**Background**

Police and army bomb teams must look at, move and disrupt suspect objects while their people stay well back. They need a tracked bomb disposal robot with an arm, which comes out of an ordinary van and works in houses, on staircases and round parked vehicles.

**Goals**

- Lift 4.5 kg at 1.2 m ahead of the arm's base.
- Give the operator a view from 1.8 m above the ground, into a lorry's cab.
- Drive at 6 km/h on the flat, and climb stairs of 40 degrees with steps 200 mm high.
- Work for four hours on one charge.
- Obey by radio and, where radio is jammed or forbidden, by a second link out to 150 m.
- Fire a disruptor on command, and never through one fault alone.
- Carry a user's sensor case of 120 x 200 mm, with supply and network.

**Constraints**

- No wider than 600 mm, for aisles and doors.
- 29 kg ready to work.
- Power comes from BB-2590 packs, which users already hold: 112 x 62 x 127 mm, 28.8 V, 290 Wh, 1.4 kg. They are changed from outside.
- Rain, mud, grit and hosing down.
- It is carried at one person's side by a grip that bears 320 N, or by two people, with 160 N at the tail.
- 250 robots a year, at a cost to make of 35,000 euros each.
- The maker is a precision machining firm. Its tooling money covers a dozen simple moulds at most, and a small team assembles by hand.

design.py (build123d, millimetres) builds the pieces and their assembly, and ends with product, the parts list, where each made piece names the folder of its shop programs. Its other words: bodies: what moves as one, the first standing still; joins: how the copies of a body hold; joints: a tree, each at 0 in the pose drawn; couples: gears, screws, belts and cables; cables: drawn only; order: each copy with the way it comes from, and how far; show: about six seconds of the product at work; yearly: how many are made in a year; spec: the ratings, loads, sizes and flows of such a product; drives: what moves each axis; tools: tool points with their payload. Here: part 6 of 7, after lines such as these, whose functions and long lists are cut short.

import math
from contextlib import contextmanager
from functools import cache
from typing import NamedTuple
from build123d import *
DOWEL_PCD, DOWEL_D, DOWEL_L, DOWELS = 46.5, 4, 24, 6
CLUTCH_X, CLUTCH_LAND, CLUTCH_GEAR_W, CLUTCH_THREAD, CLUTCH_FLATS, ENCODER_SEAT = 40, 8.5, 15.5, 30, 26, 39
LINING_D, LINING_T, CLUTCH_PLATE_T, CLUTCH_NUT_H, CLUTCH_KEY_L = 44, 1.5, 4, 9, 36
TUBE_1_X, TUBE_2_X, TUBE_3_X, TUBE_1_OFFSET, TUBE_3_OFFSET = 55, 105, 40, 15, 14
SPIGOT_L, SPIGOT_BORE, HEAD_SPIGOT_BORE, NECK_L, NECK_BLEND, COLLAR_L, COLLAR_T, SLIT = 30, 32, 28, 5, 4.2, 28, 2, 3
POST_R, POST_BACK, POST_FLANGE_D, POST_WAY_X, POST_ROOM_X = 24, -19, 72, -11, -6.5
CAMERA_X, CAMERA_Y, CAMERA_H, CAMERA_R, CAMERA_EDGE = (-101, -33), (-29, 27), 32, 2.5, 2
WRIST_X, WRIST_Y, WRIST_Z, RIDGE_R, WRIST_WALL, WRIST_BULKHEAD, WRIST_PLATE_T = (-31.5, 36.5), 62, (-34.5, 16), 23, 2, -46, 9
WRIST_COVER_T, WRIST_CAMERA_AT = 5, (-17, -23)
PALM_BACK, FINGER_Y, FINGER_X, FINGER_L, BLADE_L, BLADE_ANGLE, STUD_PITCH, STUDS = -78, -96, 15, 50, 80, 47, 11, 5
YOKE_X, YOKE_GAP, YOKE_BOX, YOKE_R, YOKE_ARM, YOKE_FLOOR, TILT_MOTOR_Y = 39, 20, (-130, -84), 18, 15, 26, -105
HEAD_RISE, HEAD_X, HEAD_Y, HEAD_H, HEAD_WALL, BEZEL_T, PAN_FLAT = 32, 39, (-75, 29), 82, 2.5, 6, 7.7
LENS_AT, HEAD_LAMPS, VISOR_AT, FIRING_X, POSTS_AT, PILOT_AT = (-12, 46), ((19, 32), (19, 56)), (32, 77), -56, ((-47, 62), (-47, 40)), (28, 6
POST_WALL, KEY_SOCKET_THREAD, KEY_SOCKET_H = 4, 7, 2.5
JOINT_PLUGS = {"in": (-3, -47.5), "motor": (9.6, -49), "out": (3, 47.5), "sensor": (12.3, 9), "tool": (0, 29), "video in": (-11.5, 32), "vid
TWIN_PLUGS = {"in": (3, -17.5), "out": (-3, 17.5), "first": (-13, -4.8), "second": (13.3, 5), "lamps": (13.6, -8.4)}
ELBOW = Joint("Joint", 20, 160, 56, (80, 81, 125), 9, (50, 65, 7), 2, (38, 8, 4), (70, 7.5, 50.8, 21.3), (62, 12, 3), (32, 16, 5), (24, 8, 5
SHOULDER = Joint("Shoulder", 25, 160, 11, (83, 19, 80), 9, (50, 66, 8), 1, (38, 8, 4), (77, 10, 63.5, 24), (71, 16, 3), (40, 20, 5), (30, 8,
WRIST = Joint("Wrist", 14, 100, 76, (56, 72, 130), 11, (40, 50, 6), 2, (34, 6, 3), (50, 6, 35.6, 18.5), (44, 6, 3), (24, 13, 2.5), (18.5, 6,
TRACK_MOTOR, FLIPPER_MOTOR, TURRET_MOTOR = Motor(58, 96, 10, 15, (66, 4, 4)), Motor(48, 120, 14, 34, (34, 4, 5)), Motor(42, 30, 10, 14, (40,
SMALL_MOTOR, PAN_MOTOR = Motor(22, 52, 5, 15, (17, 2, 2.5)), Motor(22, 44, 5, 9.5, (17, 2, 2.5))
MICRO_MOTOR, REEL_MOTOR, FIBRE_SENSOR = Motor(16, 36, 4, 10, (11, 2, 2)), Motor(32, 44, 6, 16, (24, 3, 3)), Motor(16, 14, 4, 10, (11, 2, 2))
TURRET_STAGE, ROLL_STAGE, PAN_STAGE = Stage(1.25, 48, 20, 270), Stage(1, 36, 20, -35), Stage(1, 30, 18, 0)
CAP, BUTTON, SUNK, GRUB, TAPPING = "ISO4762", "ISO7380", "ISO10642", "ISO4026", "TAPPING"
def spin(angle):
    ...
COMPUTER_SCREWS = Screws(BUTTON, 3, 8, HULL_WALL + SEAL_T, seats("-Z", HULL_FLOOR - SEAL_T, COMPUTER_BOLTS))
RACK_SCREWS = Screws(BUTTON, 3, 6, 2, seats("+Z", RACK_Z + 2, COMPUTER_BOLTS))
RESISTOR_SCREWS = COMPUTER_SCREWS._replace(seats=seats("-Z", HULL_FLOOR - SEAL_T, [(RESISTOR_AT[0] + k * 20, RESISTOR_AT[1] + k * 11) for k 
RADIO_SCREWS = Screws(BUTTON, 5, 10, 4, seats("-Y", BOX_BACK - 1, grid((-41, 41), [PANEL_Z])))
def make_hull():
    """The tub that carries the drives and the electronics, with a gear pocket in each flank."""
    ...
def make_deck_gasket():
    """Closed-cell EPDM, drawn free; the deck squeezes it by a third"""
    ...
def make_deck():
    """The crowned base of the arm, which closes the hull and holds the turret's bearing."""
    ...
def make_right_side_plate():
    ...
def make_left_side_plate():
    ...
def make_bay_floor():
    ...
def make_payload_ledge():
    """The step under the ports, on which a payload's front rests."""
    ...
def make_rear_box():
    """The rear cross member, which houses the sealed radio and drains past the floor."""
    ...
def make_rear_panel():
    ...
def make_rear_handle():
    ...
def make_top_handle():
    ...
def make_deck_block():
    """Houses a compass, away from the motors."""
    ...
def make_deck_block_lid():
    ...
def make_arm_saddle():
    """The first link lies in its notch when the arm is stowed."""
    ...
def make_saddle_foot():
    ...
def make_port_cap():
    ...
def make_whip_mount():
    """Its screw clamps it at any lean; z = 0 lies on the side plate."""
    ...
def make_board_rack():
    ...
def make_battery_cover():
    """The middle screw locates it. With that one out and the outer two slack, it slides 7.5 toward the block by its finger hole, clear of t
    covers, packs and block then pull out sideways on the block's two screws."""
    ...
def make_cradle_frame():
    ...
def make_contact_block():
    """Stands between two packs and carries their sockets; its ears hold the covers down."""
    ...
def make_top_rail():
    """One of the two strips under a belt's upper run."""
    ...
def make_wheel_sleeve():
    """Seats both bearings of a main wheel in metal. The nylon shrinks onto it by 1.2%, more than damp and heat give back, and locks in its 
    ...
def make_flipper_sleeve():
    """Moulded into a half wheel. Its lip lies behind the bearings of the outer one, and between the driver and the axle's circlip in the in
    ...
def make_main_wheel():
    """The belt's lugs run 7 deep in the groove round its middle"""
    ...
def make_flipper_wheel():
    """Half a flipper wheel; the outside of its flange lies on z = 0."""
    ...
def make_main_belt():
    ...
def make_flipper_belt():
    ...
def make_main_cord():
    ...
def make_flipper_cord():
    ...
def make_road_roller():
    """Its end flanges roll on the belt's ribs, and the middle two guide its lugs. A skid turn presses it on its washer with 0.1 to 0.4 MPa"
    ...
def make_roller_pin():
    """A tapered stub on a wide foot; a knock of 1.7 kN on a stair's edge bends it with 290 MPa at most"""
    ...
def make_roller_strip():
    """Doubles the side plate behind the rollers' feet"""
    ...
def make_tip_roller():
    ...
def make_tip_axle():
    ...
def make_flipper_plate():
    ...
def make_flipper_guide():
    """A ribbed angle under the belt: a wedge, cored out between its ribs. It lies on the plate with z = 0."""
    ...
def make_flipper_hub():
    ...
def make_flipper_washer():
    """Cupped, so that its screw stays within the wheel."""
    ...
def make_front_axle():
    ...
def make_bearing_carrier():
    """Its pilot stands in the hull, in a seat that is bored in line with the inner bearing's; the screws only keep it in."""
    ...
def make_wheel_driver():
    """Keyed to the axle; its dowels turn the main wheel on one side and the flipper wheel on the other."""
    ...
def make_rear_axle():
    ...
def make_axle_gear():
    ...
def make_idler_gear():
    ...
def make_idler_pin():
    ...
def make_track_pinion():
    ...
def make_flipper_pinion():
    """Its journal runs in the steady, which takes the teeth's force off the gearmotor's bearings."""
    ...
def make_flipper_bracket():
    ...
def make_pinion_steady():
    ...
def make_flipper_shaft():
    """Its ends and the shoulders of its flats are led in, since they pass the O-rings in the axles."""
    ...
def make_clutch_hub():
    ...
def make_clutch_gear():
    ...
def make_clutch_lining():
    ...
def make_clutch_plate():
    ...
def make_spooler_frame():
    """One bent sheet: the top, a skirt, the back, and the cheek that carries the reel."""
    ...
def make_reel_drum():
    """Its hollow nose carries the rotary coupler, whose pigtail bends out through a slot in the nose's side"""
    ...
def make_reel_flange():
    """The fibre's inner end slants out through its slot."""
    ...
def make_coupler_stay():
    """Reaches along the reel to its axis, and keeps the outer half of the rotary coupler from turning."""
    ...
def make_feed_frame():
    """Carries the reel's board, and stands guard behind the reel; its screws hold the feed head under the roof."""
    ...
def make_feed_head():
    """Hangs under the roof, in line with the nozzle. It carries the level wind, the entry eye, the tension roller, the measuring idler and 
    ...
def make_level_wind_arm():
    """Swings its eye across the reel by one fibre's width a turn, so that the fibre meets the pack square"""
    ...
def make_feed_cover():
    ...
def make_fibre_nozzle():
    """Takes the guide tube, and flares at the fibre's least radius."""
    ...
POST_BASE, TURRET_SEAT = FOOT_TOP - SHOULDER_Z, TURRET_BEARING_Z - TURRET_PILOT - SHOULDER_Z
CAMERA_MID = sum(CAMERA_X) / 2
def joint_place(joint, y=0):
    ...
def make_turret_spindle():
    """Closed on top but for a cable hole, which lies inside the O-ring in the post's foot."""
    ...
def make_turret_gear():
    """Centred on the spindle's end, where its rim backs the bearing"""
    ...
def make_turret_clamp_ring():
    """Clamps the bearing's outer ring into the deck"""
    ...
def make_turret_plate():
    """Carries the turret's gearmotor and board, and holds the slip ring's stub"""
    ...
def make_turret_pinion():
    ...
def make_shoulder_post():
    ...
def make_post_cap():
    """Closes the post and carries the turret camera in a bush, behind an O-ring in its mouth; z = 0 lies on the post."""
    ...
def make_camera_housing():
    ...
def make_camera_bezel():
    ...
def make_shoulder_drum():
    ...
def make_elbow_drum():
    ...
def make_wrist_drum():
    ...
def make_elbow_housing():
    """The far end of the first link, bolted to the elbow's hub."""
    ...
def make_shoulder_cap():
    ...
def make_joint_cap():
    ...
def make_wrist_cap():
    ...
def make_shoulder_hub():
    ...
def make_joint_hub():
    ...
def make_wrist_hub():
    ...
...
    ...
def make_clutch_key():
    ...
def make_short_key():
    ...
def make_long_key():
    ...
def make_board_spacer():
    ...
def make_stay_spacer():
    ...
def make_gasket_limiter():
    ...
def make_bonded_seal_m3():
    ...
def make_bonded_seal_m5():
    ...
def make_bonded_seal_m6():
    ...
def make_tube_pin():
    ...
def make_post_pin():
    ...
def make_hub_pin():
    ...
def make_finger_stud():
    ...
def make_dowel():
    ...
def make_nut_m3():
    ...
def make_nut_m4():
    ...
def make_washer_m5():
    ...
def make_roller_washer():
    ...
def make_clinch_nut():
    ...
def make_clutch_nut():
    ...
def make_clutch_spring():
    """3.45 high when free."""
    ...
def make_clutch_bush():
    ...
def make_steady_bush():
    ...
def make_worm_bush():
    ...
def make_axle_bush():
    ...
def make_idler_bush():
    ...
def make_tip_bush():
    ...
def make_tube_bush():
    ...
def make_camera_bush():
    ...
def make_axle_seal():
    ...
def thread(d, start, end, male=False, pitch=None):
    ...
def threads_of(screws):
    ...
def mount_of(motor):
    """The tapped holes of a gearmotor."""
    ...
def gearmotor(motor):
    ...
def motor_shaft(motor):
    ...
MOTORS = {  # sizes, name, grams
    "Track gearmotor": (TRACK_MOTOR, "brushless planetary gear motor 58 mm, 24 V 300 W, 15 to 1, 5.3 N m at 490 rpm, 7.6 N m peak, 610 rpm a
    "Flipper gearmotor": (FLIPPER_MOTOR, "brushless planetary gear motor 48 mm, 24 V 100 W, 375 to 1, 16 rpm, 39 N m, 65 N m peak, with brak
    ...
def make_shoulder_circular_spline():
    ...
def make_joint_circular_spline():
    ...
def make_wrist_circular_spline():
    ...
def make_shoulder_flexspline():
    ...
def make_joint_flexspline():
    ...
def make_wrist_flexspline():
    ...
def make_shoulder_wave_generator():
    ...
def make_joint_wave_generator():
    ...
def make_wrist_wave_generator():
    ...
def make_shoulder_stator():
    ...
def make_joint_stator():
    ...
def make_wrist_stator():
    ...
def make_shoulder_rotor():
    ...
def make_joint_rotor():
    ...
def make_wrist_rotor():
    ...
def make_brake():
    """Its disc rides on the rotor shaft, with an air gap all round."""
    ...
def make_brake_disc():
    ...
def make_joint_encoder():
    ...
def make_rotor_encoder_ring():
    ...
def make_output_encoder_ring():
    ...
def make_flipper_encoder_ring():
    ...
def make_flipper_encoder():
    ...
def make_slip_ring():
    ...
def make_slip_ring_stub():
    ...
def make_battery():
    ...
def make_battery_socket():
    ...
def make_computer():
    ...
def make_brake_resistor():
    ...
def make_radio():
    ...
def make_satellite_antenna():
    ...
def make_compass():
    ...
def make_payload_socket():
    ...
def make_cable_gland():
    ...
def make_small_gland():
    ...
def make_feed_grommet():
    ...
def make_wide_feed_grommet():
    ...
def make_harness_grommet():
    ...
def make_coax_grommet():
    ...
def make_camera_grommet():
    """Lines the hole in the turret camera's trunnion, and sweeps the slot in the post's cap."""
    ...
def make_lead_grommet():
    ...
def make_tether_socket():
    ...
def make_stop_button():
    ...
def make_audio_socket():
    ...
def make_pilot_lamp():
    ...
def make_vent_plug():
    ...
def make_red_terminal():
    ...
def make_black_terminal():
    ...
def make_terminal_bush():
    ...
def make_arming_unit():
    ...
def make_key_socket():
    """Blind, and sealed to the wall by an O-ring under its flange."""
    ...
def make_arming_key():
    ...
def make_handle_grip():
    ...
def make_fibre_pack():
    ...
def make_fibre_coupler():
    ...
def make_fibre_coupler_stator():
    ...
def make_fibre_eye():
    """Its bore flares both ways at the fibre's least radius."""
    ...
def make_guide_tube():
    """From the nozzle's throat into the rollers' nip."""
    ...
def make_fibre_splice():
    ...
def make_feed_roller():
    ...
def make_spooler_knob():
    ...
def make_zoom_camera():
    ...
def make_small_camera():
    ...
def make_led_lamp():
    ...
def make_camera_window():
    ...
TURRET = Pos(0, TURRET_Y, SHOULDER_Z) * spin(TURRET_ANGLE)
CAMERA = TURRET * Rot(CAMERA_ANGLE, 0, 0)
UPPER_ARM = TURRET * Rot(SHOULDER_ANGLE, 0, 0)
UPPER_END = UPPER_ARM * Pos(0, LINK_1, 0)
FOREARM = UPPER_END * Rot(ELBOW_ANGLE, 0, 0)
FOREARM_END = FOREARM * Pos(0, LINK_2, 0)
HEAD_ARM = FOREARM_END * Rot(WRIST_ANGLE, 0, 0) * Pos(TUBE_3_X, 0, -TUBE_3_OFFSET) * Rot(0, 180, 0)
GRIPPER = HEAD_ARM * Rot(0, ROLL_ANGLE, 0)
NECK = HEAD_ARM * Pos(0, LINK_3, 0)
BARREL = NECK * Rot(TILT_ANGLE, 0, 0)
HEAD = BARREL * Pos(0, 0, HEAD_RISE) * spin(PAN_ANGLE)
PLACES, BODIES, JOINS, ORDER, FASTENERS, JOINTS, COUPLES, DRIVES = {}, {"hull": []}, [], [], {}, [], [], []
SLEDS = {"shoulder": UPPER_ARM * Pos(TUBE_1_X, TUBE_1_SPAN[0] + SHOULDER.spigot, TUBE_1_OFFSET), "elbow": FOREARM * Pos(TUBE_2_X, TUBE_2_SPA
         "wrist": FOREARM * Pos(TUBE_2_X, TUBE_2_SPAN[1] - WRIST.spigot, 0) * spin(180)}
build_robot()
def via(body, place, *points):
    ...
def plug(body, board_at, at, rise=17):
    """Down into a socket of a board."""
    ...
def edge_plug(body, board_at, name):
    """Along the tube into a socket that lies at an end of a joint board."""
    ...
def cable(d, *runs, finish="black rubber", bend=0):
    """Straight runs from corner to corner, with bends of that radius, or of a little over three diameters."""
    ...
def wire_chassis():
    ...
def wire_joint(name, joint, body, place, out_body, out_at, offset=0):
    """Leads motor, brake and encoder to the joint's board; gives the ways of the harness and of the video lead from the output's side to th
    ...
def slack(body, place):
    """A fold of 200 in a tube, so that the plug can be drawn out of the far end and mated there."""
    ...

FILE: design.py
def wire_arm():
    def onward(name, body, video):
        board_at = SLEDS[name] * SLED_BOARD
        return plug(body, board_at, JOINT_PLUGS["video out"], 13) if video else edge_plug(body, board_at, "out")

    ring_top, tube = TURRET_SEAT + 15, UPPER_END * Pos(0, 0, TUBE_1_OFFSET)
    shoulder = wire_joint("shoulder", SHOULDER, "upper arm", UPPER_ARM * joint_place(SHOULDER), "turret", TURRET * joint_place(SHOULDER), TUBE_1_OFFSET)
    elbow = wire_joint("elbow", ELBOW, "forearm", FOREARM * joint_place(ELBOW), "upper arm", UPPER_END * joint_place(ELBOW))
    for video, (d, finish, (x, y), z) in enumerate(((3, "red rubber", (-7.5, 0.8), -1), (1.7, "blue rubber", (-4.5, 1.2), 1.5))):
        turn = Rot(0, 180 * video, 0)
        cable(d, via("turret", TURRET, (x, y, ring_top), (x, y, POST_BASE), (x - 5, y, POST_BASE + 8)), shoulder[video], finish=finish)
        cable(d, onward("shoulder", "upper arm", video)[::-1], slack("upper arm", SLEDS["shoulder"] * turn), via("upper arm", tube, (43.5, -90, z), (43.5, -27, z), (32, -16, z - 6)),
              elbow[video], finish=finish)
        cable(d, onward("elbow", "forearm", video)[::-1], slack("forearm", SLEDS["elbow"] * turn * Pos(0, -10)), onward("wrist", "forearm", video), finish=finish)

    # Turret camera
    back = CAMERA_Y[1] - 14.1
    cable(1.6, via("turret", TURRET, (-6, -1.6, ring_top), (-6, -1.6, POST_BASE), (POST_WAY_X, -1.6, POST_BASE + 8), (POST_WAY_X + 1, -1.6, -11), (POST_WAY_X + 1, -10.4, 0)),
          via("turret camera", CAMERA, (CAMERA_X[1], 10.5, 0), (CAMERA_MID + 7, 10, 0), (CAMERA_MID, 7, 0), (CAMERA_MID, back, 0)))
    for k in (-1, 1):
        cable(1, via("turret camera", CAMERA, (CAMERA_MID + k * 7, back + 0.6, 0), (CAMERA_MID + k * 17, back + 0.6, 0), (CAMERA_MID + k * 17, back + 4, 0)))
    cable(1, via("turret camera", CAMERA, (CAMERA_MID, back, 4), (CAMERA_MID, 0, 4), (POST_BACK - 4 - MICRO_MOTOR.length, 0, 4)))

    # Wrist
    def wrist(*points):
        return via("head arm", HEAD_ARM, *points)

    def wrist_plug(name, rise):
        return plug("head arm", HEAD_ARM * WRIST_TWIN, TWIN_PLUGS[name], rise)

    way, video_way = wire_joint("wrist", WRIST, "forearm", FOREARM_END * joint_place(WRIST) * spin(180), "head arm", HEAD_ARM * WRIST_JOINT)
    cable(2.2, wrist_plug("in", 24)[::-1], wrist((-11.5, 24, -TUBE_3_OFFSET)), way, finish="red rubber")
    fork = (-14, 32, -TUBE_3_OFFSET)  # the video lead's two coaxial cores part here, for the gripper's camera and the head's
    cable(1.7, wrist(fork), video_way, finish="blue rubber")
    (x, z), tail = ROLL_MOTOR_AT, WRIST_BULKHEAD + SMALL_MOTOR.length
    cable(2, wrist((x - 6, tail, z), (x - 6, tail + 8, z)), wrist_plug("first", 14))
    cable(2, wrist((0, 12.1, 0), (0, 22, 0)), wrist_plug("second", 18))
    cable(1, wrist((0, 12.1, 2), (0, 24, 2)), wrist_plug("lamps", 20))  # the roll's angle and the grip's brake
    cable(2, via("gripper", GRIPPER, (0, -20, 0), (0, PALM_BACK + 3 + SMALL_MOTOR.length, 0)))
    x, z = WRIST_CAMERA_AT
    cable(1.5, wrist((x, 7 - WRIST_Y, z), (x, -34, z), (-10, -20, -29), (-10, 20, -29)), wrist_plug("lamps", 30))
    cable(0.8, wrist((x - 3, 7 - WRIST_Y, z), (x - 3, -34, z), (-13, -20, -29), (-13, 40, -29), (fork[0], 40, fork[2]), fork), finish="blue rubber")

    # Neck and head
    def through_neck(lane):
        x = -YOKE_X + 4
        return via("head arm", NECK, (x, -92, 9 * lane), (x, -16, 9 * lane), (x, 1.1 * lane, 0)) + via("tilt barrel", BARREL, (0, 1.1 * lane, 0), (0, 1.1 * lane, HEAD_RISE - 7))

    behind = YOKE_BOX[0] + 10.5
    cable(2, wrist_plug("out", 20)[::-1], wrist((0, 45, -4), (0, WRIST_Y + SPIGOT_L, -4)), via("head arm", NECK, (-5, behind - 50, 0), (-5, behind, 0), (4 - YOKE_X, behind, 0)), through_neck(1),
          finish="red rubber")
    cable(1.5, wrist_plug("lamps", 26)[::-1], wrist((2.5, 45, -2), (2.5, WRIST_Y + SPIGOT_L, -2)), via("head arm", NECK, (-1, behind - 50, 0), (-1, TILT_MOTOR_Y - 10.5, 0)))
    cable(1.5, via("head arm", NECK, (YOKE_FLOOR - 3 - SMALL_MOTOR.length, TILT_MOTOR_Y, -5), (4 - YOKE_X, TILT_MOTOR_Y, -5)), through_neck(-1))
    cable(0.8, wrist(fork, (fork[0], 38, fork[2]), (-3, 48, -4), (-3, WRIST_Y + SPIGOT_L, -4)), via("head arm", NECK, (-8, behind - 50, 2), (-8, behind, 2), (4 - YOKE_X, behind, 2)),
          through_neck(1.25), finish="blue rubber")
    x = -YOKE_FLOOR - 1.5
    cable(1, via("head arm", NECK, (x, -15.7, 0), (x, -19, 0), (x, -25, 6), (x - 5, -85, 6), (x - 5, behind, 4), (-3, behind, 4), (-3, behind - 50, 4)),
          wrist((0, WRIST_Y + SPIGOT_L, 0), (0, 45, 0)), wrist_plug("lamps", 23))

    def head(*points):
        return via("head", HEAD, *points)

    def head_plug(name):
        return plug("head", HEAD * HEAD_TWIN, TWIN_PLUGS[name], 16)

    for d, lane, socket in ((1.6, 1.4, "in"), (1.6, -1.4, "second"), (1, 0, "lamps")):
        cable(d, head((lane, 0, 14.1), (lane, 0, 19.5), (16, lane - 16, 19.5), (34.6, lane - 18, 21)), head_plug(socket))
    cable(0.8, head((0, 1.5, 14.1), (0, 1.5, 18), (0, -62, 18), (0, -62, 32), (0, -53, 32)), finish="blue rubber")
    top = 13 + PAN_MOTOR.length
    cable(1.6, head((PAN_STAGE.distance, 0, top), (PAN_STAGE.distance, 0, top + 9), (34.6, -40, top + 9)), head_plug("first"))
    for lane, (x, z) in enumerate(HEAD_LAMPS):
        cable(1, head((x - 3, HEAD_Y[1] - 12.1, z), (x - 3, 13, z), (11.6, 6, z), (11.6, -14, z), (34.6, -16 - 1.5 * lane, z)), head_plug("lamps"))
    x, z = PILOT_AT
    cable(1, head((x, HEAD_Y[0] + 9, z), (x, HEAD_Y[0] + 16, z), (34.6, -45, z)), head_plug("lamps"))

    # The terminals hang on the safe-and-arm unit alone, which also passes supply and bus on to the zoom camera
    x, back = FIRING_X + 16, -51
    cable(1.6, head((x, back, 24), (x, -70, 24), (34.6, -70, 24)), head_plug("out"))
    cable(1, head((x, back, 51), (x, -59, 51), (0, -62, 62), (34.6, -56, 60)), head_plug("lamps"))
    cable(1.6, head((x, back, 31), (x, -61, 31), (-26, -61, 31), (-26, -53, 31)))
    for u, z in POSTS_AT:
        cable(1.6, head((u, HEAD_Y[0] + 9, z), (u + 2, back, z)))


wire_chassis()
wire_arm()

# ---------------------------------------------------------------- Materials and finishes
ALU, HARD_ALU, SHEET_ALU, STEEL, STAINLESS, ACETAL = "aluminium 6061-T6", "aluminium 7075-T6", "aluminium 5052-H32", "alloy steel 42CrMo4", "stainless steel 303", "acetal (POM)"
BRONZE, BLACK, BLACK_PLASTIC, GREY_PLASTIC = "#9c8b76 paint", "#1c1c1e paint", "#1e1f21 plastic", "#45474b plastic"
JOINT_NAMES = {joint.label: joint for joint in (SHOULDER, ELBOW, WRIST)}


def each_joint(*parts):
    return [f"{label} {part}" for label in JOINT_NAMES for part in parts]


MADE = [
    (ALU, BRONZE, ["Hull", "Deck", "Rear box", "Rear panel", "Whip mount", "Fibre nozzle", "Post cap", "Camera housing", "Elbow housing", "Upper arm tube", "Forearm tube", "Head tube",
                   "Wrist body", "Wrist plate", "Neck yoke", "Yoke end", "Yoke cover", "Tilt barrel", "Pan housing", "Head shell", "Head cover", "Shoulder drum", "Elbow drum", "Wrist drum", *each_joint("cap")]),
    (HARD_ALU, BRONZE, ["Right side plate", "Left side plate", "Roller strip", "Turret spindle", "Shoulder post"]),
    (SHEET_ALU, BRONZE, ["Bay floor", "Spooler frame", "Coupler stay", "Reel flange"]),
    (SHEET_ALU, "#b4b4b0 paint", ["Battery cover"]),
    (ALU, BLACK, ["Top handle", "Deck block lid", "Saddle foot", "Cradle frame", "Bearing carrier", "Upper arm collar", "Forearm collar", "Head collar", "Head bezel"]),
    (HARD_ALU, BLACK, ["Roll spindle", "Palm", "Front axle", "Rear axle", "Wheel driver"]),
    (HARD_ALU, "#35363a paint", ["Flipper plate"]),
    (HARD_ALU, "#77726a paint", ["Finger link", "Finger blade"]),
    (ALU, "aluminium", ["Flipper bracket", "Pinion steady", "Turret plate", "Wheel sleeve", "Flipper sleeve", *each_joint("motor cup", "motor lid")]),
    (HARD_ALU, "aluminium", ["Flipper shaft", "Flipper hub", "Roller pin", *each_joint("hub")]),
    (STEEL, "blackened steel", ["Axle gear", "Idler gear", "Idler pin", "Track pinion", "Flipper pinion", "Clutch hub", "Clutch gear", "Clutch plate", "Turret gear", "Turret pinion",
                                "Roll gear", "Roll pinion", "Pan gear", "Pan pinion", *each_joint("rotor shaft")]),
    (STAINLESS, "stainless steel", ["Tip axle", "Tilt shaft", "Pan post"]),
    ("stainless steel 420", "stainless steel", ["Finger pivot"]),
    ("stainless steel 304", "stainless steel", ["Flipper washer", "Turret clamp ring", *each_joint("clamp ring", "cable tube")]),
    ("phosphor bronze", "bronze", ["Clutch lining", "Finger wheel"]),
    ("case-hardening steel 16MnCr5", "steel", ["Finger worm"]),
    ("PA6", BLACK_PLASTIC, ["Main wheel", "Flipper wheel"]),
    (ACETAL, BLACK_PLASTIC, ["Tip roller", "Top rail", "Arm saddle"]),
    (ACETAL, GREY_PLASTIC, ["Road roller", "Flipper guide"]),
    ("PA12", BLACK_PLASTIC, ["Rear handle", "Deck block", "Port cap", "Board rack", "Contact block", "Reel drum", "Feed frame", "Camera bezel", "Board sled", "Slip ring stay", "Visor",
                             "Cable clip", "Head chassis", "Palm cover", "Feed head", "Level wind arm"]),
    ("PA12", BRONZE, ["Payload ledge", "Feed cover", "Wrist cover"]),
    ("rubber NR", "#2b2b2c rubber", ["Main belt", "Flipper belt", "Shoulder pad", "Elbow pad"]),
    ("foam", "black rubber", ["Deck gasket"]),
    ("FR4", "green plastic", ["Servo board", "Joint board", "Twin board", "Power board"])]
PIECES = {name: {"folder": name.lower().replace(" ", "_"), "material": material, "finish": finish} for material, finish, names in MADE for name in names}


def buy(what, material, finish, grams, **more):
    """grams gives the mass of each piece of the unit; more goes to the first."""
    for name, mass in grams.items():
        PIECES[name], more = {"bought": what, "material": material, "finish": finish, "grams": mass, **more}, {}


def stud(d, length, pitch=None):
    return [thread(d, (0, 0, 0), (0, 0, -length), True, pitch)]


for name, (kind, d, length) in FASTENERS.items():  # zinc-flake steel, cap screws 12.9 and the rest 10.9, with a patch that locks and seals the thread
    PIECES[name] = {"bought": f"{kind} {'M' * (kind != TAPPING)}{d:g}x{length:g}", "finish": "zinc steel"}
for name, (d, outside, width, number, grams) in BEARINGS.items():
    if grams:
        kind = f"crossed roller bearing {number}" if isinstance(number, str) else f"thin section ball bearing {number}-2RS"
        buy(f"{kind}, {d} x {outside} x {width}, sealed", "bearing steel", "steel", {f"{name} inner": 0.3 * grams, f"{name} outer": 0.7 * grams})
    else:
        PIECES.update({f"{name} {part}": {"bought": f"BEARING {number}"} for part in ("inner", "outer")})
for name, (d, cord) in O_RINGS.items():
    PIECES[name] = {"bought": f"ORING {d:g}x{cord:g}"}
for name, (*_, what) in CLIPS.items():
    PIECES[name] = {"bought": what, "material": "spring steel", "finish": "blackened steel", "flexible": True}
# Gearmotors, joint motors, brakes and encoders are ordered to these sizes and ratings, which are estimates and no stock items
for name, (motor, what, grams) in MOTORS.items():
    shaft = round(0.0058 * motor.shaft ** 2 * (motor.shaft_l + 10), 1)
    buy(what, "steel", "dark grey paint", {name: grams - shaft}, threads=[] if motor is TRACK_MOTOR else threads_of(mount_of(motor)))
    buy(what, "steel", "steel", {f"{name} shaft": shaft})
for (label, joint), rated, set_grams, torque, motor_grams in zip(JOINT_NAMES.items(), (140, 64, 14), ((215, 62, 103), (84, 56, 140), (27, 18, 45)), (0.9, 0.42, 0.12), (260, 165, 58)):
    buy(f"strain wave reducer, high-torque cup component set {joint.size}, {joint.ratio} to 1, {rated} N m mean torque, {joint.spline[0]} across and bored 11 to order", "alloy steel", "steel",
        {f"{label} {part}": grams for part, grams in zip(("wave generator", "flexspline", "circular spline"), set_grams)},
        threads=[thread(3, (9.45, 0, joint.seat - 3), (5.5, 0, joint.seat - 3))])
    what = f"frameless torque motor {joint.motor[0]} x {joint.motor[2]} with rotor hub, 24 V, {torque} N m, {3 * torque:.2g} N m peak, Hall sensors"
    buy(what, "laminated steel and copper", "copper", {f"{label} stator": 0.7 * motor_grams})
    buy(what, "steel with neodymium magnets", "nickel", {f"{label} rotor": 0.3 * motor_grams})
PIECES.update({"Dowel": {"bought": f"ISO2338 {DOWEL_D}x{DOWEL_L}"}, "Nut M3": {"bought": "ISO4032 M3"}, "Nut M4": {"bought": "ISO4032 M4"}, "Clinch nut": {"bought": "CLINCH M4"},
               "Washer M5": {"bought": "ISO7089 M5"}})
buy("power-off pin brake with a friction ring that slips at 0.8 N m, 24 V 4 W, 28 x 12, D bore 10", "steel", "blackened steel", {"Brake": 34, "Brake disc": 6})
buy("dual magnetic encoder 28 x 6, 3.3 V: reader, incremental motor ring and absolute output ring", "plastic", "black plastic", {"Joint encoder": 4, "Rotor encoder ring": 2, "Output encoder ring": 2})
buy("magnetic encoder ring and reader 50, 3.3 V, absolute", "steel", "black plastic", {"Flipper encoder": 3, "Flipper encoder ring": 9})
buy("capsule slip ring 22 mm, 2 x 15 A and 18 x 2 A, with absolute angle sensor", "plastic", "black plastic", {"Slip ring": 16, "Slip ring stub": 4})
buy("capsule slip ring 12.5 mm, 12 x 2 A, with absolute angle sensor", "plastic", "black plastic", {"Pan slip ring": 5, "Pan slip ring stub": 1})
buy("timing pulley HTD 3M, 16 teeth, 9 wide, D bore 5", "aluminium", "aluminium", {"Motor pulley": 4})
buy("timing pulley HTD 3M, 24 teeth, 9 wide, D bore 12", "aluminium", "aluminium", {"Tilt pulley": 8})
buy("timing belt HTD 270-3M-9", "rubber", "black rubber", {"Tilt belt": 6})
buy("aramid cord 0.6, dipped for rubber, 66 turns", "aramid cord", "#c8a838 plastic", {"Main cord": 42})
buy("aramid cord 0.6, dipped for rubber, 37 turns", "aramid cord", "#c8a838 plastic", {"Flipper cord": 14})
buy("parallel key DIN 6885-3 6 x 4 x 12", "steel", "steel", {"Short key": 2})
buy("parallel key DIN 6885-3 6 x 4 x 22", "steel", "steel", {"Long key": 4})
buy("parallel key DIN 6885-3 6 x 4 x 36", "steel", "steel", {"Clutch key": 6.5})
buy("grooved pin ISO 8745 4 x 6, stainless", "stainless steel", "stainless steel", {"Tube pin": 0.6})
buy("slotted spring pin ISO 8752 4 x 16, heavy duty", "spring steel", "blackened steel", {"Hub pin": 1})
buy("slotted spring pin ISO 8752 4 x 32, heavy duty", "spring steel", "blackened steel", {"Post pin": 2})
buy("shoulder screw 4 x 4, M3", "stainless steel", "stainless steel", {"Visor screw": 1.6}, threads=stud(3, 7))
buy("bonded seal M3, 3.6 x 7.5 x 1, nitrile", "steel", "zinc steel", {"Bonded seal M3": 0.2})
buy("bonded seal M5, 5.7 x 9 x 1, nitrile", "steel", "zinc steel", {"Bonded seal M5": 0.3})
buy("bonded seal M6, 6.7 x 10 x 1, nitrile", "steel", "zinc steel", {"Bonded seal M6": 0.3})
buy("spacer sleeve 4.3 x 7 x 1", "stainless steel", "stainless steel", {"Gasket limiter": 0.2})
buy("large washer ISO 7093 M5, stainless, black oxide", "stainless steel", "blackened steel", {"Roller washer": 1.4})
buy("wrapped composite bush 18 x 20 x 8", "bronze", "bronze", {"Steady bush": 3.5})
buy("flanged composite bush 6 x 8 x 4, flange 12", "bronze", "bronze", {"Worm bush": 1.1})
buy("cable gland M8, 2 to 4 mm, IP68", "plastic", "grey plastic", {"Small gland": 1.5}, threads=stud(8, 5))
buy("sleeve grommet 4.2 x 5 x 8, silicone", "silicone", "black rubber", {"Feed grommet": 0.06})
buy("sleeve grommet 5.2 x 6 x 8, silicone", "silicone", "black rubber", {"Wide feed grommet": 0.07})
buy("sleeve grommet 6 x 8 x 8, silicone", "silicone", "black rubber", {"Harness grommet": 0.2})
buy("sleeve grommet 2 x 3 x 6, silicone", "silicone", "black rubber", {"Coax grommet": 0.03})
buy("sleeve grommet 2 x 2.8 x 16, silicone", "silicone", "black rubber", {"Lead grommet": 0.06})
buy("sleeve grommet 2 x 2.8 x 24, silicone", "silicone", "black rubber", {"Camera grommet": 0.09})
buy("self-locking slotted nut M30 x 1.5", "steel", "blackened steel", {"Clutch nut": 53}, threads=[thread(CLUTCH_THREAD, (0, 0, 0), (0, 0, CLUTCH_NUT_H), pitch=1.5)])
buy("disc spring 45 x 30.5 x 2.75, 10.2 kN at 0.55 mm", "spring steel", "blackened steel", {"Clutch spring": 18.5})
buy("wrapped composite bush 30 x 32 x 15", "bronze", "bronze", {"Clutch bush": 11})
buy("flanged composite bush 20 x 23 x 16.5, flange 30", "bronze", "bronze", {"Axle bush": 13})
buy("sintered bush 10 x 14 x 16", "sintered bronze", "bronze", {"Idler bush": 8})
buy("sintered bush 8 x 12 x 12", "sintered bronze", "bronze", {"Tip bush": 5})
buy("polymer plain bush 26 x 28 x 8", "plastic", "grey plastic", {"Camera bush": 1})
buy("polymer plain bush 6 x 7 x 4", "plastic", "grey plastic", {"Tube bush": 0.06})
buy("shaft seal 35 x 45 x 4, NBR", "rubber NBR", "black rubber", {"Axle seal": 4})
buy("spacer sleeve 3.2 x 6 x 4", "aluminium", "aluminium", {"Board spacer": 0.2})
buy("lithium-ion battery pack BB-2590, 28.8 V 290 Wh, with protection circuit and thermistor", "plastic", "#b39a78 plastic", {"Battery": 1400})
buy("sealed battery socket for BB-2590, 6 pins, 20 A", "plastic", "black plastic", {"Battery socket": 6})
buy("aluminium-housed braking resistor 1.2 ohm, 50 W, 1200 W for 0.5 s", "aluminium", "aluminium", {"Brake resistor": 32}, threads=threads_of(RESISTOR_SCREWS))
buy("conduction-cooled computer module with network switch, fibre port, audio and four video encoders, 9 to 36 V 25 W", "aluminium", "black paint", {"Computer": 300}, threads=threads_of(COMPUTER_SCREWS) + threads_of(RACK_SCREWS))
buy("sealed mesh radio module, IP67, 9 to 36 V 8 W", "aluminium", "aluminium", {"Radio": 90}, threads=threads_of(RADIO_SCREWS))
buy("satellite patch antenna 33 mm, flange mount", "plastic", BRONZE, {"Satellite antenna": 8})
buy("potted compass and inclinometer module, USB, 5 V", "plastic", "black plastic", {"Compass": 12})
buy("sealed payload socket, 15 pins, supply and Ethernet", "plastic", "black plastic", {"Payload socket": 6})
buy("circular panel socket M12 with cap, 8 pins", "brass", "black plastic", {"Tether socket": 14}, threads=stud(12, 9, 1))
buy("latching stop push button 12 mm with two contacts, whose knob turns an on-off switch, 36 V 2 A, IP67", "brass", "black plastic", {"Stop button": 10}, threads=stud(12, 9, 1))
buy("cable gland M12 x 1, 3 to 6.5 mm, IP68", "plastic", "grey plastic", {"Cable gland": 3}, threads=stud(12, 7, 1))
buy("headset jack socket M6", "brass", "brass", {"Audio socket": 3}, threads=stud(6, 9))
buy("LED pilot lamp M6, green, 9 to 36 V 0.2 W", "plastic", "#5be022 plastic", {"Pilot lamp": 1}, threads=stud(6, 9))
buy("membrane vent plug M6, IP67", "plastic", "black plastic", {"Vent plug": 0.4}, threads=stud(6, 4))
buy("insulated binding post M4 with a plain neck, red", "brass", "#b8202a plastic", {"Red terminal": 6}, threads=[thread(4, (0, 0, -4.5), (0, 0, -10), True)])
buy("insulated binding post M4 with a plain neck, black", "brass", "black plastic", {"Black terminal": 6}, threads=[thread(4, (0, 0, -4.5), (0, 0, -10), True)])
buy("insulating shoulder washer M4, 6.3 x 11, nylon", "plastic", "black plastic", {"Terminal bush": 0.15})
buy("potted safe-and-arm unit for disruptors, CAN, 9 to 36 V 3 W, isolated and current-limited, output shorted until keyed and armed", "plastic", "black plastic", {"Arming unit": 55},
    threads=threads_of(ARMING_SCREWS))
buy("screw-in arming key M5 with pull ring", "stainless steel", "stainless steel", {"Arming key": 4}, threads=stud(5, 2, 0.5))
buy("panel socket M7 x 0.5 for the arming key, which works the unit's switch through a diaphragm, IP68 with the key in or out", "stainless steel", "stainless steel", {"Key socket": 2.5},
    threads=[*stud(KEY_SOCKET_THREAD, 2, 0.5), thread(5, (0, 0, KEY_SOCKET_H), (0, 0, KEY_SOCKET_H - 2.6), pitch=0.5)])
buy("magnetic encoder ring and reader 20, 3.3 V, absolute", "steel", "black plastic", {"Tilt encoder": 0.5, "Tilt encoder ring": 1})
buy("flexible whip antenna 290 mm, coaxial M6 stud", "plastic", "#77796a plastic", {"Whip antenna": 40}, threads=stud(6, 12))
buy("foam grip 18 x 30 x 112", "foam", "#3a3a3a rubber", {"Handle grip": 12})
buy("coil of optical fibre, 220 m", "plastic", "#e8c010 plastic", {"Fibre pack": 330})
buy("fibre optic rotary coupler with two pigtails", "plastic", "#e8c010 plastic", {"Fibre coupler": 2, "Fibre coupler stator": 8})
buy("sealed in-line fibre connector", "plastic", "#e8c010 plastic", {"Fibre splice": 1.5})
buy("flanged ceramic eyelet 2.5 x 7 x 10, polished", "ceramic", "white plastic", {"Fibre eye": 1.3})
buy("ceramic guide tube 3 x 5, polished", "ceramic", "white plastic", {"Guide tube": 1.6})
buy("spacer sleeve 3.2 x 8 x 22", "aluminium", "aluminium", {"Stay spacer": 2.5})
buy("rubber-faced pinch roller 20 x 11, D bore 4", "rubber", "black rubber", {"Feed roller": 5})
buy("knurled thumb screw 4 x 9 for plastics, red", "plastic", "#c0341e plastic", {"Spooler knob": 5}, threads=stud(4, 9, -1.4))
buy("block camera, 26 x optical zoom, composite video, CAN control, 9 to 36 V 4 W", "plastic", "black plastic", {"Zoom camera": 220}, threads=threads_of(ZOOM_SCREWS))
buy("bullet camera 14 mm, composite video, 3.3 V 0.6 W", "aluminium", "black plastic", {"Small camera": 6})
buy("LED lamp module 14 mm, white and infrared, 9 to 36 V 0.5 W", "aluminium", "chrome", {"LED lamp": 4})
buy("window glass 58 x 56 x 3", "glass", "clear", {"Head window": 24})
buy("window glass 52 x 22 x 1.5", "glass", "clear", {"Camera window": 4})
buy("push-in rubber bumper 10 x 4.5", "rubber", "black rubber", {"Finger stud": 0.4})


def copies(shape, piece):
    return [place * shape for place in PLACES[piece]]


if __name__ == "__main__":
    assembly = Compound(children=[
        *copies(make_hull(), "Hull"),  # Hull
        *copies(make_payload_ledge(), "Payload ledge"),  # Payload ledge
        *copies(screw(CAP, 3, 25), "Cap screw M3x25"),  # Cap screw M3x25
        *copies(make_payload_socket(), "Payload socket"),  # Payload socket
        *copies(make_port_cap(), "Port cap"),  # Port cap
        *copies(screw(BUTTON, 3, 8), "Button screw M3x8"),  # Button screw M3x8
        *copies(make_cable_gland(), "Cable gland"),  # Cable gland
        *copies(make_small_gland(), "Small gland"),  # Small gland
        *copies(make_computer(), "Computer"),  # Computer
        *copies(make_board_rack(), "Board rack"),  # Board rack
        *copies(screw(BUTTON, 3, 6), "Button screw M3x6"),  # Button screw M3x6
        *copies(make_servo_board(), "Servo board"),  # Servo board
        *copies(screw(TAPPING, 2.9, 8), "Tapping screw 2.9x8"),  # Tapping screw 2.9x8
        *copies(make_power_board(), "Power board"),  # Power board
        *copies(make_bonded_seal_m3(), "Bonded seal M3"),  # Bonded seal M3
        *copies(make_flipper_encoder(), "Flipper encoder"),  # Flipper encoder
        *copies(make_brake_resistor(), "Brake resistor"),  # Brake resistor
        *copies(bearing_ring("Axle bearing", True), "Axle bearing inner"),  # Axle bearing inner
        *copies(bearing_ring("Axle bearing", False), "Axle bearing outer"),  # Axle bearing outer
        *copies(gearmotor(MOTORS["Track gearmotor"][0]), "Track gearmotor"),  # Track gearmotor
        *copies(motor_shaft(MOTORS["Track gearmotor"][0]), "Track gearmotor shaft"),  # Track gearmotor shaft
        *copies(make_track_pinion(), "Track pinion"),  # Track pinion
        *copies(screw(BUTTON, 4, 8), "Button screw M4x8"),  # Button screw M4x8
        *copies(make_harness_grommet(), "Harness grommet"),  # Harness grommet
        *copies(make_idler_pin(), "Idler pin"),  # Idler pin
        *copies(make_idler_gear(), "Idler gear"),  # Idler gear
        *copies(make_idler_bush(), "Idler bush"),  # Idler bush
        *copies(make_right_side_plate(), "Right side plate"),  # Right side plate
        *copies(make_clinch_nut(), "Clinch nut"),  # Clinch nut
        *copies(make_cradle_frame(), "Cradle frame"),  # Cradle frame
        *copies(screw(SUNK, 3, 10), "Countersunk screw M3x10"),  # Countersunk screw M3x10
        *copies(make_left_side_plate(), "Left side plate"),  # Left side plate
        *copies(screw(SUNK, 4, 12), "Countersunk screw M4x12"),  # Countersunk screw M4x12
        *copies(make_rear_box(), "Rear box"),  # Rear box
        *copies(make_lead_grommet(), "Lead grommet"),  # Lead grommet
        *copies(make_rear_panel(), "Rear panel"),  # Rear panel
        *copies(make_rear_handle(), "Rear handle"),  # Rear handle
        *copies(screw(BUTTON, 4, 12), "Button screw M4x12"),  # Button screw M4x12
        *copies(make_nut_m4(), "Nut M4"),  # Nut M4
        *copies(make_saddle_foot(), "Saddle foot"),  # Saddle foot
        *copies(make_radio(), "Radio"),  # Radio
        *copies(make_washer_m5(), "Washer M5"),  # Washer M5
        *copies(screw(BUTTON, 5, 10), "Button screw M5x10"),  # Button screw M5x10
        *copies(make_satellite_antenna(), "Satellite antenna"),  # Satellite antenna
        *copies(screw(BUTTON, 2.5, 5), "Button screw M2.5x5"),  # Button screw M2.5x5
        *copies(make_arm_saddle(), "Arm saddle"),  # Arm saddle
        *copies(screw(BUTTON, 4, 10), "Button screw M4x10"),  # Button screw M4x10
        *copies(make_bay_floor(), "Bay floor"),  # Bay floor
        *copies(make_tether_socket(), "Tether socket"),  # Tether socket
        *copies(make_stop_button(), "Stop button"),  # Stop button
        *copies(make_pilot_lamp(), "Pilot lamp"),  # Pilot lamp
        *copies(make_audio_socket(), "Audio socket"),  # Audio socket
        *copies(screw(BUTTON, 4, 6), "Button screw M4x6"),  # Button screw M4x6
        *copies(make_spooler_frame(), "Spooler frame"),  # Spooler frame
        *copies(make_feed_head(), "Feed head"),  # Feed head
        *copies(make_fibre_eye(), "Fibre eye"),  # Fibre eye
        *copies(gearmotor(MOTORS["Feed gearmotor"][0]), "Feed gearmotor"),  # Feed gearmotor
        *copies(motor_shaft(MOTORS["Feed gearmotor"][0]), "Feed gearmotor shaft"),  # Feed gearmotor shaft
        *copies(screw(SUNK, 2, 6), "Countersunk screw M2x6"),  # Countersunk screw M2x6
        *copies(gearmotor(MOTORS["Fibre encoder"][0]), "Fibre encoder"),  # Fibre encoder
        *copies(motor_shaft(MOTORS["Fibre encoder"][0]), "Fibre encoder shaft"),  # Fibre encoder shaft
        *copies(gearmotor(MOTORS["Micro gearmotor"][0]), "Micro gearmotor"),  # Micro gearmotor
        *copies(motor_shaft(MOTORS["Micro gearmotor"][0]), "Micro gearmotor shaft"),  # Micro gearmotor shaft
        *copies(make_twin_board(), "Twin board"),  # Twin board
        *copies(make_feed_frame(), "Feed frame"),  # Feed frame
        *copies(screw(TAPPING, 2.9, 13), "Tapping screw 2.9x13"),  # Tapping screw 2.9x13
        *copies(make_fibre_nozzle(), "Fibre nozzle"),  # Fibre nozzle
        *copies(make_guide_tube(), "Guide tube"),  # Guide tube
        *copies(screw(CAP, 3, 14), "Cap screw M3x14"),  # Cap screw M3x14
        *copies(make_nut_m3(), "Nut M3"),  # Nut M3
        *copies(make_feed_roller(), "Feed roller"),  # Feed roller
        *copies(make_level_wind_arm(), "Level wind arm"),  # Level wind arm
        *copies(make_feed_cover(), "Feed cover"),  # Feed cover
        *copies(make_spooler_knob(), "Spooler knob"),  # Spooler knob
        *copies(gearmotor(MOTORS["Reel gearmotor"][0]), "Reel gearmotor"),  # Reel gearmotor
        *copies(motor_shaft(MOTORS["Reel gearmotor"][0]), "Reel gearmotor shaft"),  # Reel gearmotor shaft
        *copies(make_reel_drum(), "Reel drum"),  # Reel drum
        *copies(make_fibre_pack(), "Fibre pack"),  # Fibre pack
        *copies(make_reel_flange(), "Reel flange"),  # Reel flange
        *copies(screw(TAPPING, 2.9, 9.5), "Tapping screw 2.9x9.5"),  # Tapping screw 2.9x9.5
        *copies(make_fibre_splice(), "Fibre splice"),  # Fibre splice
        *copies(make_fibre_coupler(), "Fibre coupler"),  # Fibre coupler
        *copies(make_fibre_coupler_stator(), "Fibre coupler stator"),  # Fibre coupler stator
        *copies(make_stay_spacer(), "Stay spacer"),  # Stay spacer
        *copies(make_coupler_stay(), "Coupler stay"),  # Coupler stay
        *copies(screw(CAP, 3, 30), "Cap screw M3x30"),  # Cap screw M3x30
        *copies(make_whip_mount(), "Whip mount"),  # Whip mount
        *copies(make_coax_grommet(), "Coax grommet"),  # Coax grommet
        *copies(make_bearing_carrier(), "Bearing carrier"),  # Bearing carrier
        *copies(make_axle_seal(), "Axle seal"),  # Axle seal
        *copies(make_front_axle(), "Front axle"),  # Front axle
        *copies(o_ring("Shaft O ring"), "Shaft O ring"),  # Shaft O ring
        *copies(make_axle_bush(), "Axle bush"),  # Axle bush
        *copies(make_short_key(), "Short key"),  # Short key
        *copies(make_axle_gear(), "Axle gear"),  # Axle gear
        *copies(screw(BUTTON, 3, 5), "Button screw M3x5"),  # Button screw M3x5
        *copies(clip("Front axle circlip"), "Front axle circlip"),  # Front axle circlip
        *copies(make_flipper_bracket(), "Flipper bracket"),  # Flipper bracket
        *copies(gearmotor(MOTORS["Flipper gearmotor"][0]), "Flipper gearmotor"),  # Flipper gearmotor
        *copies(motor_shaft(MOTORS["Flipper gearmotor"][0]), "Flipper gearmotor shaft"),  # Flipper gearmotor shaft
        *copies(screw(SUNK, 5, 16), "Countersunk screw M5x16"),  # Countersunk screw M5x16
        *copies(make_flipper_pinion(), "Flipper pinion"),  # Flipper pinion
        *copies(make_pinion_steady(), "Pinion steady"),  # Pinion steady

        *copies(make_steady_bush(), "Steady bush"),  # Steady bush
        *copies(make_bonded_seal_m5(), "Bonded seal M5"),  # Bonded seal M5
        *copies(screw(BUTTON, 5, 16), "Button screw M5x16"),  # Button screw M5x16
        *copies(make_clutch_hub(), "Clutch hub"),  # Clutch hub
        *copies(make_clutch_lining(), "Clutch lining"),  # Clutch lining
        *copies(make_clutch_gear(), "Clutch gear"),  # Clutch gear
        *copies(make_clutch_bush(), "Clutch bush"),  # Clutch bush
        *copies(make_clutch_plate(), "Clutch plate"),  # Clutch plate
        *copies(make_clutch_spring(), "Clutch spring"),  # Clutch spring
        *copies(make_clutch_nut(), "Clutch nut"),  # Clutch nut
        *copies(make_flipper_encoder_ring(), "Flipper encoder ring"),  # Flipper encoder ring
        *copies(make_flipper_shaft(), "Flipper shaft"),  # Flipper shaft
        *copies(make_clutch_key(), "Clutch key"),  # Clutch key
        *copies(screw(GRUB, 4, 10), "Set screw M4x10"),  # Set screw M4x10
        *copies(make_rear_axle(), "Rear axle"),  # Rear axle
        *copies(screw(SUNK, 3, 6), "Countersunk screw M3x6"),  # Countersunk screw M3x6
        *copies(make_roller_strip(), "Roller strip"),  # Roller strip
        *copies(make_roller_pin(), "Roller pin"),  # Roller pin
        *copies(screw(BUTTON, 6, 16), "Button screw M6x16"),  # Button screw M6x16
        *copies(make_road_roller(), "Road roller"),  # Road roller
        *copies(make_roller_washer(), "Roller washer"),  # Roller washer
        *copies(screw(BUTTON, 5, 8), "Button screw M5x8"),  # Button screw M5x8
        *copies(make_contact_block(), "Contact block"),  # Contact block
        *copies(make_battery_socket(), "Battery socket"),  # Battery socket
        *copies(make_battery(), "Battery"),  # Battery
        *copies(make_battery_cover(), "Battery cover"),  # Battery cover
        *copies(screw(CAP, 4, 70), "Cap screw M4x70"),  # Cap screw M4x70
        *copies(make_top_rail(), "Top rail"),  # Top rail
        *copies(screw(SUNK, 3, 14), "Countersunk screw M3x14"),  # Countersunk screw M3x14
        *copies(make_wheel_sleeve(), "Wheel sleeve"),  # Wheel sleeve
        *copies(make_main_wheel(), "Main wheel"),  # Main wheel
        *copies(bearing_ring("Wheel bearing", True), "Wheel bearing inner"),  # Wheel bearing inner
        *copies(bearing_ring("Wheel bearing", False), "Wheel bearing outer"),  # Wheel bearing outer
        *copies(clip("Circlip"), "Circlip"),  # Circlip
        *copies(make_long_key(), "Long key"),  # Long key
        *copies(make_wheel_driver(), "Wheel driver"),  # Wheel driver
        *copies(make_dowel(), "Dowel"),  # Dowel
        *copies(make_flipper_sleeve(), "Flipper sleeve"),  # Flipper sleeve
        *copies(make_flipper_wheel(), "Flipper wheel"),  # Flipper wheel
        *copies(make_main_cord(), "Main cord"),  # Main cord
        *copies(make_main_belt(), "Main belt"),  # Main belt
        *copies(make_flipper_plate(), "Flipper plate"),  # Flipper plate
        *copies(make_tip_bush(), "Tip bush"),  # Tip bush
        *copies(make_flipper_hub(), "Flipper hub"),  # Flipper hub
        *copies(screw(SUNK, 4, 8), "Countersunk screw M4x8"),  # Countersunk screw M4x8
        *copies(make_flipper_guide(), "Flipper guide"),  # Flipper guide
        *copies(make_tip_axle(), "Tip axle"),  # Tip axle
        *copies(make_tip_roller(), "Tip roller"),  # Tip roller
        *copies(clip("E clip"), "E clip"),  # E clip
        *copies(make_flipper_washer(), "Flipper washer"),  # Flipper washer
        *copies(make_flipper_cord(), "Flipper cord"),  # Flipper cord
        *copies(make_flipper_belt(), "Flipper belt"),  # Flipper belt
        *copies(screw(BUTTON, 6, 12), "Button screw M6x12"),  # Button screw M6x12
        *copies(make_deck_gasket(), "Deck gasket"),  # Deck gasket
        *copies(make_gasket_limiter(), "Gasket limiter"),  # Gasket limiter
        *copies(make_deck(), "Deck"),  # Deck
        *copies(bearing_ring("Turret bearing", True), "Turret bearing inner"),  # Turret bearing inner
        *copies(bearing_ring("Turret bearing", False), "Turret bearing outer"),  # Turret bearing outer
        *copies(make_turret_clamp_ring(), "Turret clamp ring"),  # Turret clamp ring
        *copies(make_turret_spindle(), "Turret spindle"),  # Turret spindle
        *copies(o_ring("Turret O ring"), "Turret O ring"),  # Turret O ring
        *copies(make_post_pin(), "Post pin"),  # Post pin
        *copies(make_slip_ring(), "Slip ring"),  # Slip ring
        *copies(make_slip_ring_stub(), "Slip ring stub"),  # Slip ring stub
        *copies(make_shoulder_drum(), "Shoulder drum"),  # Shoulder drum
        *copies(make_wide_feed_grommet(), "Wide feed grommet"),  # Wide feed grommet
        *copies(make_shoulder_pad(), "Shoulder pad"),  # Shoulder pad
        *copies(make_shoulder_hub(), "Shoulder hub"),  # Shoulder hub
        *copies(bearing_ring("Shoulder bearing", True), "Shoulder bearing inner"),  # Shoulder bearing inner
        *copies(bearing_ring("Shoulder bearing", False), "Shoulder bearing outer"),  # Shoulder bearing outer
        *copies(clip("Shoulder retaining ring"), "Shoulder retaining ring"),  # Shoulder retaining ring
        *copies(make_shoulder_flexspline(), "Shoulder flexspline"),  # Shoulder flexspline
        *copies(make_shoulder_clamp_ring(), "Shoulder clamp ring"),  # Shoulder clamp ring
        *copies(screw(CAP, 6, 16), "Cap screw M6x16"),  # Cap screw M6x16
        *copies(make_shoulder_circular_spline(), "Shoulder circular spline"),  # Shoulder circular spline
        *copies(make_shoulder_rotor_shaft(), "Shoulder rotor shaft"),  # Shoulder rotor shaft
        *copies(make_tube_bush(), "Tube bush"),  # Tube bush
        *copies(make_shoulder_wave_generator(), "Shoulder wave generator"),  # Shoulder wave generator
        *copies(screw(GRUB, 3, 4), "Set screw M3x4"),  # Set screw M3x4
        *copies(bearing_ring("Rotor bearing", True), "Rotor bearing inner"),  # Rotor bearing inner
        *copies(bearing_ring("Rotor bearing", False), "Rotor bearing outer"),  # Rotor bearing outer
        *copies(make_shoulder_motor_cup(), "Shoulder motor cup"),  # Shoulder motor cup
        *copies(make_shoulder_stator(), "Shoulder stator"),  # Shoulder stator
        *copies(make_shoulder_rotor(), "Shoulder rotor"),  # Shoulder rotor
        *copies(screw(CAP, 3, 20), "Cap screw M3x20"),  # Cap screw M3x20
        *copies(make_shoulder_motor_lid(), "Shoulder motor lid"),  # Shoulder motor lid
        *copies(make_shoulder_cable_tube(), "Shoulder cable tube"),  # Shoulder cable tube
        *copies(make_brake(), "Brake"),  # Brake
        *copies(make_brake_disc(), "Brake disc"),  # Brake disc
        *copies(make_rotor_encoder_ring(), "Rotor encoder ring"),  # Rotor encoder ring
        *copies(make_output_encoder_ring(), "Output encoder ring"),  # Output encoder ring
        *copies(make_joint_encoder(), "Joint encoder"),  # Joint encoder
        *copies(screw(CAP, 2, 22), "Cap screw M2x22"),  # Cap screw M2x22
        *copies(make_shoulder_cap(), "Shoulder cap"),  # Shoulder cap
        *copies(o_ring("Shoulder cap O ring"), "Shoulder cap O ring"),  # Shoulder cap O ring
        *copies(screw(GRUB, 3, 3), "Set screw M3x3"),  # Set screw M3x3
        *copies(o_ring("Shoulder O ring"), "Shoulder O ring"),  # Shoulder O ring
        *copies(make_hub_pin(), "Hub pin"),  # Hub pin
        *copies(make_shoulder_post(), "Shoulder post"),  # Shoulder post
        *copies(o_ring("Post O ring"), "Post O ring"),  # Post O ring
        *copies(screw(CAP, 4, 35), "Cap screw M4x35"),  # Cap screw M4x35
        *copies(make_post_cap(), "Post cap"),  # Post cap
        *copies(screw(BUTTON, 2.5, 8), "Button screw M2.5x8"),  # Button screw M2.5x8
        *copies(make_camera_bush(), "Camera bush"),  # Camera bush
        *copies(o_ring("Camera O ring"), "Camera O ring"),  # Camera O ring
        *copies(make_camera_housing(), "Camera housing"),  # Camera housing
        *copies(make_camera_grommet(), "Camera grommet"),  # Camera grommet
        *copies(make_camera_bezel(), "Camera bezel"),  # Camera bezel
        *copies(make_led_lamp(), "LED lamp"),  # LED lamp
        *copies(make_small_camera(), "Small camera"),  # Small camera
        *copies(make_camera_window(), "Camera window"),  # Camera window
        *copies(make_turret_gear(), "Turret gear"),  # Turret gear
        *copies(screw(CAP, 5, 35), "Cap screw M5x35"),  # Cap screw M5x35
        *copies(make_turret_plate(), "Turret plate"),  # Turret plate
        *copies(gearmotor(MOTORS["Turret gearmotor"][0]), "Turret gearmotor"),  # Turret gearmotor
        *copies(motor_shaft(MOTORS["Turret gearmotor"][0]), "Turret gearmotor shaft"),  # Turret gearmotor shaft
        *copies(screw(SUNK, 4, 10), "Countersunk screw M4x10"),  # Countersunk screw M4x10
        *copies(make_turret_pinion(), "Turret pinion"),  # Turret pinion
        *copies(make_board_spacer(), "Board spacer"),  # Board spacer
        *copies(screw(CAP, 4, 10), "Cap screw M4x10"),  # Cap screw M4x10
        *copies(make_compass(), "Compass"),  # Compass
        *copies(make_deck_block(), "Deck block"),  # Deck block
        *copies(make_deck_block_lid(), "Deck block lid"),  # Deck block lid
        *copies(screw(CAP, 3, 35), "Cap screw M3x35"),  # Cap screw M3x35
        *copies(make_top_handle(), "Top handle"),  # Top handle
        *copies(screw(SUNK, 6, 16), "Countersunk screw M6x16"),  # Countersunk screw M6x16
        *copies(make_bonded_seal_m6(), "Bonded seal M6"),  # Bonded seal M6
        *copies(make_handle_grip(), "Handle grip"),  # Handle grip
        *copies(screw(CAP, 4, 25), "Cap screw M4x25"),  # Cap screw M4x25
        *copies(make_board_sled(), "Board sled"),  # Board sled
        *copies(make_joint_board(), "Joint board"),  # Joint board
        *copies(make_upper_arm_tube(), "Upper arm tube"),  # Upper arm tube
        *copies(make_tube_pin(), "Tube pin"),  # Tube pin
        *copies(make_upper_arm_collar(), "Upper arm collar"),  # Upper arm collar
        *copies(make_elbow_drum(), "Elbow drum"),  # Elbow drum
        *copies(make_joint_hub(), "Joint hub"),  # Joint hub
        *copies(bearing_ring("Joint bearing", True), "Joint bearing inner"),  # Joint bearing inner
        *copies(bearing_ring("Joint bearing", False), "Joint bearing outer"),  # Joint bearing outer
        *copies(clip("Joint retaining ring"), "Joint retaining ring"),  # Joint retaining ring
        *copies(make_joint_flexspline(), "Joint flexspline"),  # Joint flexspline
        *copies(make_joint_clamp_ring(), "Joint clamp ring"),  # Joint clamp ring
        *copies(screw(CAP, 5, 16), "Cap screw M5x16"),  # Cap screw M5x16
        *copies(make_joint_circular_spline(), "Joint circular spline"),  # Joint circular spline
        *copies(make_joint_rotor_shaft(), "Joint rotor shaft"),  # Joint rotor shaft
        *copies(make_joint_wave_generator(), "Joint wave generator"),  # Joint wave generator
        *copies(make_joint_motor_cup(), "Joint motor cup"),  # Joint motor cup
        *copies(make_joint_stator(), "Joint stator"),  # Joint stator
        *copies(make_joint_rotor(), "Joint rotor"),  # Joint rotor
        *copies(screw(CAP, 3, 16), "Cap screw M3x16"),  # Cap screw M3x16
        *copies(make_joint_motor_lid(), "Joint motor lid"),  # Joint motor lid
        *copies(make_joint_cable_tube(), "Joint cable tube"),  # Joint cable tube
        *copies(make_joint_cap(), "Joint cap"),  # Joint cap
        *copies(o_ring("Joint cap O ring"), "Joint cap O ring"),  # Joint cap O ring
        *copies(screw(GRUB, 3, 5), "Set screw M3x5"),  # Set screw M3x5
        *copies(o_ring("Joint O ring"), "Joint O ring"),  # Joint O ring
        *copies(make_elbow_housing(), "Elbow housing"),  # Elbow housing
        *copies(make_elbow_pad(), "Elbow pad"),  # Elbow pad
        *copies(screw(CAP, 4, 16), "Cap screw M4x16"),  # Cap screw M4x16
        *copies(screw(CAP, 4, 14), "Cap screw M4x14"),  # Cap screw M4x14
        *copies(make_forearm_tube(), "Forearm tube"),  # Forearm tube
        *copies(make_forearm_collar(), "Forearm collar"),  # Forearm collar
        *copies(make_wrist_drum(), "Wrist drum"),  # Wrist drum
        *copies(make_feed_grommet(), "Feed grommet"),  # Feed grommet
        *copies(make_wrist_hub(), "Wrist hub"),  # Wrist hub
        *copies(bearing_ring("Wrist bearing", True), "Wrist bearing inner"),  # Wrist bearing inner
        *copies(bearing_ring("Wrist bearing", False), "Wrist bearing outer"),  # Wrist bearing outer
        *copies(clip("Wrist retaining ring"), "Wrist retaining ring"),  # Wrist retaining ring
        *copies(make_wrist_flexspline(), "Wrist flexspline"),  # Wrist flexspline
        *copies(make_wrist_clamp_ring(), "Wrist clamp ring"),  # Wrist clamp ring
        *copies(screw(CAP, 3, 10), "Cap screw M3x10"),  # Cap screw M3x10
        *copies(make_wrist_circular_spline(), "Wrist circular spline"),  # Wrist circular spline
        *copies(make_wrist_rotor_shaft(), "Wrist rotor shaft"),  # Wrist rotor shaft
        *copies(make_wrist_wave_generator(), "Wrist wave generator"),  # Wrist wave generator
        *copies(make_wrist_motor_cup(), "Wrist motor cup"),  # Wrist motor cup
        *copies(make_wrist_stator(), "Wrist stator"),  # Wrist stator
        *copies(make_wrist_rotor(), "Wrist rotor"),  # Wrist rotor
        *copies(make_wrist_motor_lid(), "Wrist motor lid"),  # Wrist motor lid
        *copies(make_wrist_cable_tube(), "Wrist cable tube"),  # Wrist cable tube
        *copies(make_wrist_cap(), "Wrist cap"),  # Wrist cap
        *copies(o_ring("Wrist cap O ring"), "Wrist cap O ring"),  # Wrist cap O ring
        *copies(o_ring("Wrist O ring"), "Wrist O ring"),  # Wrist O ring
        *copies(make_wrist_body(), "Wrist body"),  # Wrist body
        *copies(gearmotor(MOTORS["Roll gearmotor"][0]), "Roll gearmotor"),  # Roll gearmotor
        *copies(motor_shaft(MOTORS["Roll gearmotor"][0]), "Roll gearmotor shaft"),  # Roll gearmotor shaft
        *copies(screw(CAP, 2.5, 8), "Cap screw M2.5x8"),  # Cap screw M2.5x8
        *copies(make_roll_pinion(), "Roll pinion"),  # Roll pinion
        *copies(make_roll_spindle(), "Roll spindle"),  # Roll spindle
        *copies(o_ring("Roll O ring"), "Roll O ring"),  # Roll O ring
        *copies(gearmotor(MOTORS["Grip gearmotor"][0]), "Grip gearmotor"),  # Grip gearmotor
        *copies(motor_shaft(MOTORS["Grip gearmotor"][0]), "Grip gearmotor shaft"),  # Grip gearmotor shaft
        *copies(screw(SUNK, 2.5, 6), "Countersunk screw M2.5x6"),  # Countersunk screw M2.5x6
        *copies(make_wrist_plate(), "Wrist plate"),  # Wrist plate
        *copies(make_roll_gear(), "Roll gear"),  # Roll gear
        *copies(make_slip_ring_stay(), "Slip ring stay"),  # Slip ring stay
        *copies(screw(CAP, 3, 12), "Cap screw M3x12"),  # Cap screw M3x12
        *copies(make_wrist_cover(), "Wrist cover"),  # Wrist cover
        *copies(screw(SUNK, 2.5, 10), "Countersunk screw M2.5x10"),  # Countersunk screw M2.5x10
        *copies(make_finger_worm(), "Finger worm"),  # Finger worm
        *copies(o_ring("Worm O ring"), "Worm O ring"),  # Worm O ring
        *copies(make_palm(), "Palm"),  # Palm
        *copies(make_worm_bush(), "Worm bush"),  # Worm bush
        *copies(screw(CAP, 3, 8), "Cap screw M3x8"),  # Cap screw M3x8
        *copies(make_finger_wheel(), "Finger wheel"),  # Finger wheel
        *copies(make_palm_cover(), "Palm cover"),  # Palm cover
        *copies(screw(CAP, 2, 6), "Cap screw M2x6"),  # Cap screw M2x6
        *copies(make_finger_link(), "Finger link"),  # Finger link
        *copies(make_finger_blade(), "Finger blade"),  # Finger blade
        *copies(screw(BUTTON, 6, 14), "Button screw M6x14"),  # Button screw M6x14
        *copies(make_finger_stud(), "Finger stud"),  # Finger stud
        *copies(make_finger_pivot(), "Finger pivot"),  # Finger pivot
        *copies(make_head_tube(), "Head tube"),  # Head tube
        *copies(make_head_collar(), "Head collar"),  # Head collar
        *copies(make_neck_yoke(), "Neck yoke"),  # Neck yoke
        *copies(make_yoke_end(), "Yoke end"),  # Yoke end
        *copies(gearmotor(MOTORS["Tilt gearmotor"][0]), "Tilt gearmotor"),  # Tilt gearmotor
        *copies(motor_shaft(MOTORS["Tilt gearmotor"][0]), "Tilt gearmotor shaft"),  # Tilt gearmotor shaft
        *copies(bearing_ring("Tilt bearing", True), "Tilt bearing inner"),  # Tilt bearing inner
        *copies(bearing_ring("Tilt bearing", False), "Tilt bearing outer"),  # Tilt bearing outer
        *copies(make_tilt_barrel(), "Tilt barrel"),  # Tilt barrel
        *copies(make_tilt_shaft(), "Tilt shaft"),  # Tilt shaft
        *copies(screw(GRUB, 5, 12), "Set screw M5x12"),  # Set screw M5x12
        *copies(make_head_shell(), "Head shell"),  # Head shell
        *copies(make_head_chassis(), "Head chassis"),  # Head chassis
        *copies(gearmotor(MOTORS["Pan gearmotor"][0]), "Pan gearmotor"),  # Pan gearmotor
        *copies(motor_shaft(MOTORS["Pan gearmotor"][0]), "Pan gearmotor shaft"),  # Pan gearmotor shaft
        *copies(make_pan_pinion(), "Pan pinion"),  # Pan pinion
        *copies(make_zoom_camera(), "Zoom camera"),  # Zoom camera
        *copies(make_vent_plug(), "Vent plug"),  # Vent plug
        *copies(make_head_cover(), "Head cover"),  # Head cover
        *copies(o_ring("Terminal O ring"), "Terminal O ring"),  # Terminal O ring
        *copies(make_terminal_bush(), "Terminal bush"),  # Terminal bush
        *copies(make_black_terminal(), "Black terminal"),  # Black terminal
        *copies(make_red_terminal(), "Red terminal"),  # Red terminal
        *copies(make_arming_unit(), "Arming unit"),  # Arming unit
        *copies(o_ring("Key socket O ring"), "Key socket O ring"),  # Key socket O ring
        *copies(make_key_socket(), "Key socket"),  # Key socket
        *copies(make_arming_key(), "Arming key"),  # Arming key
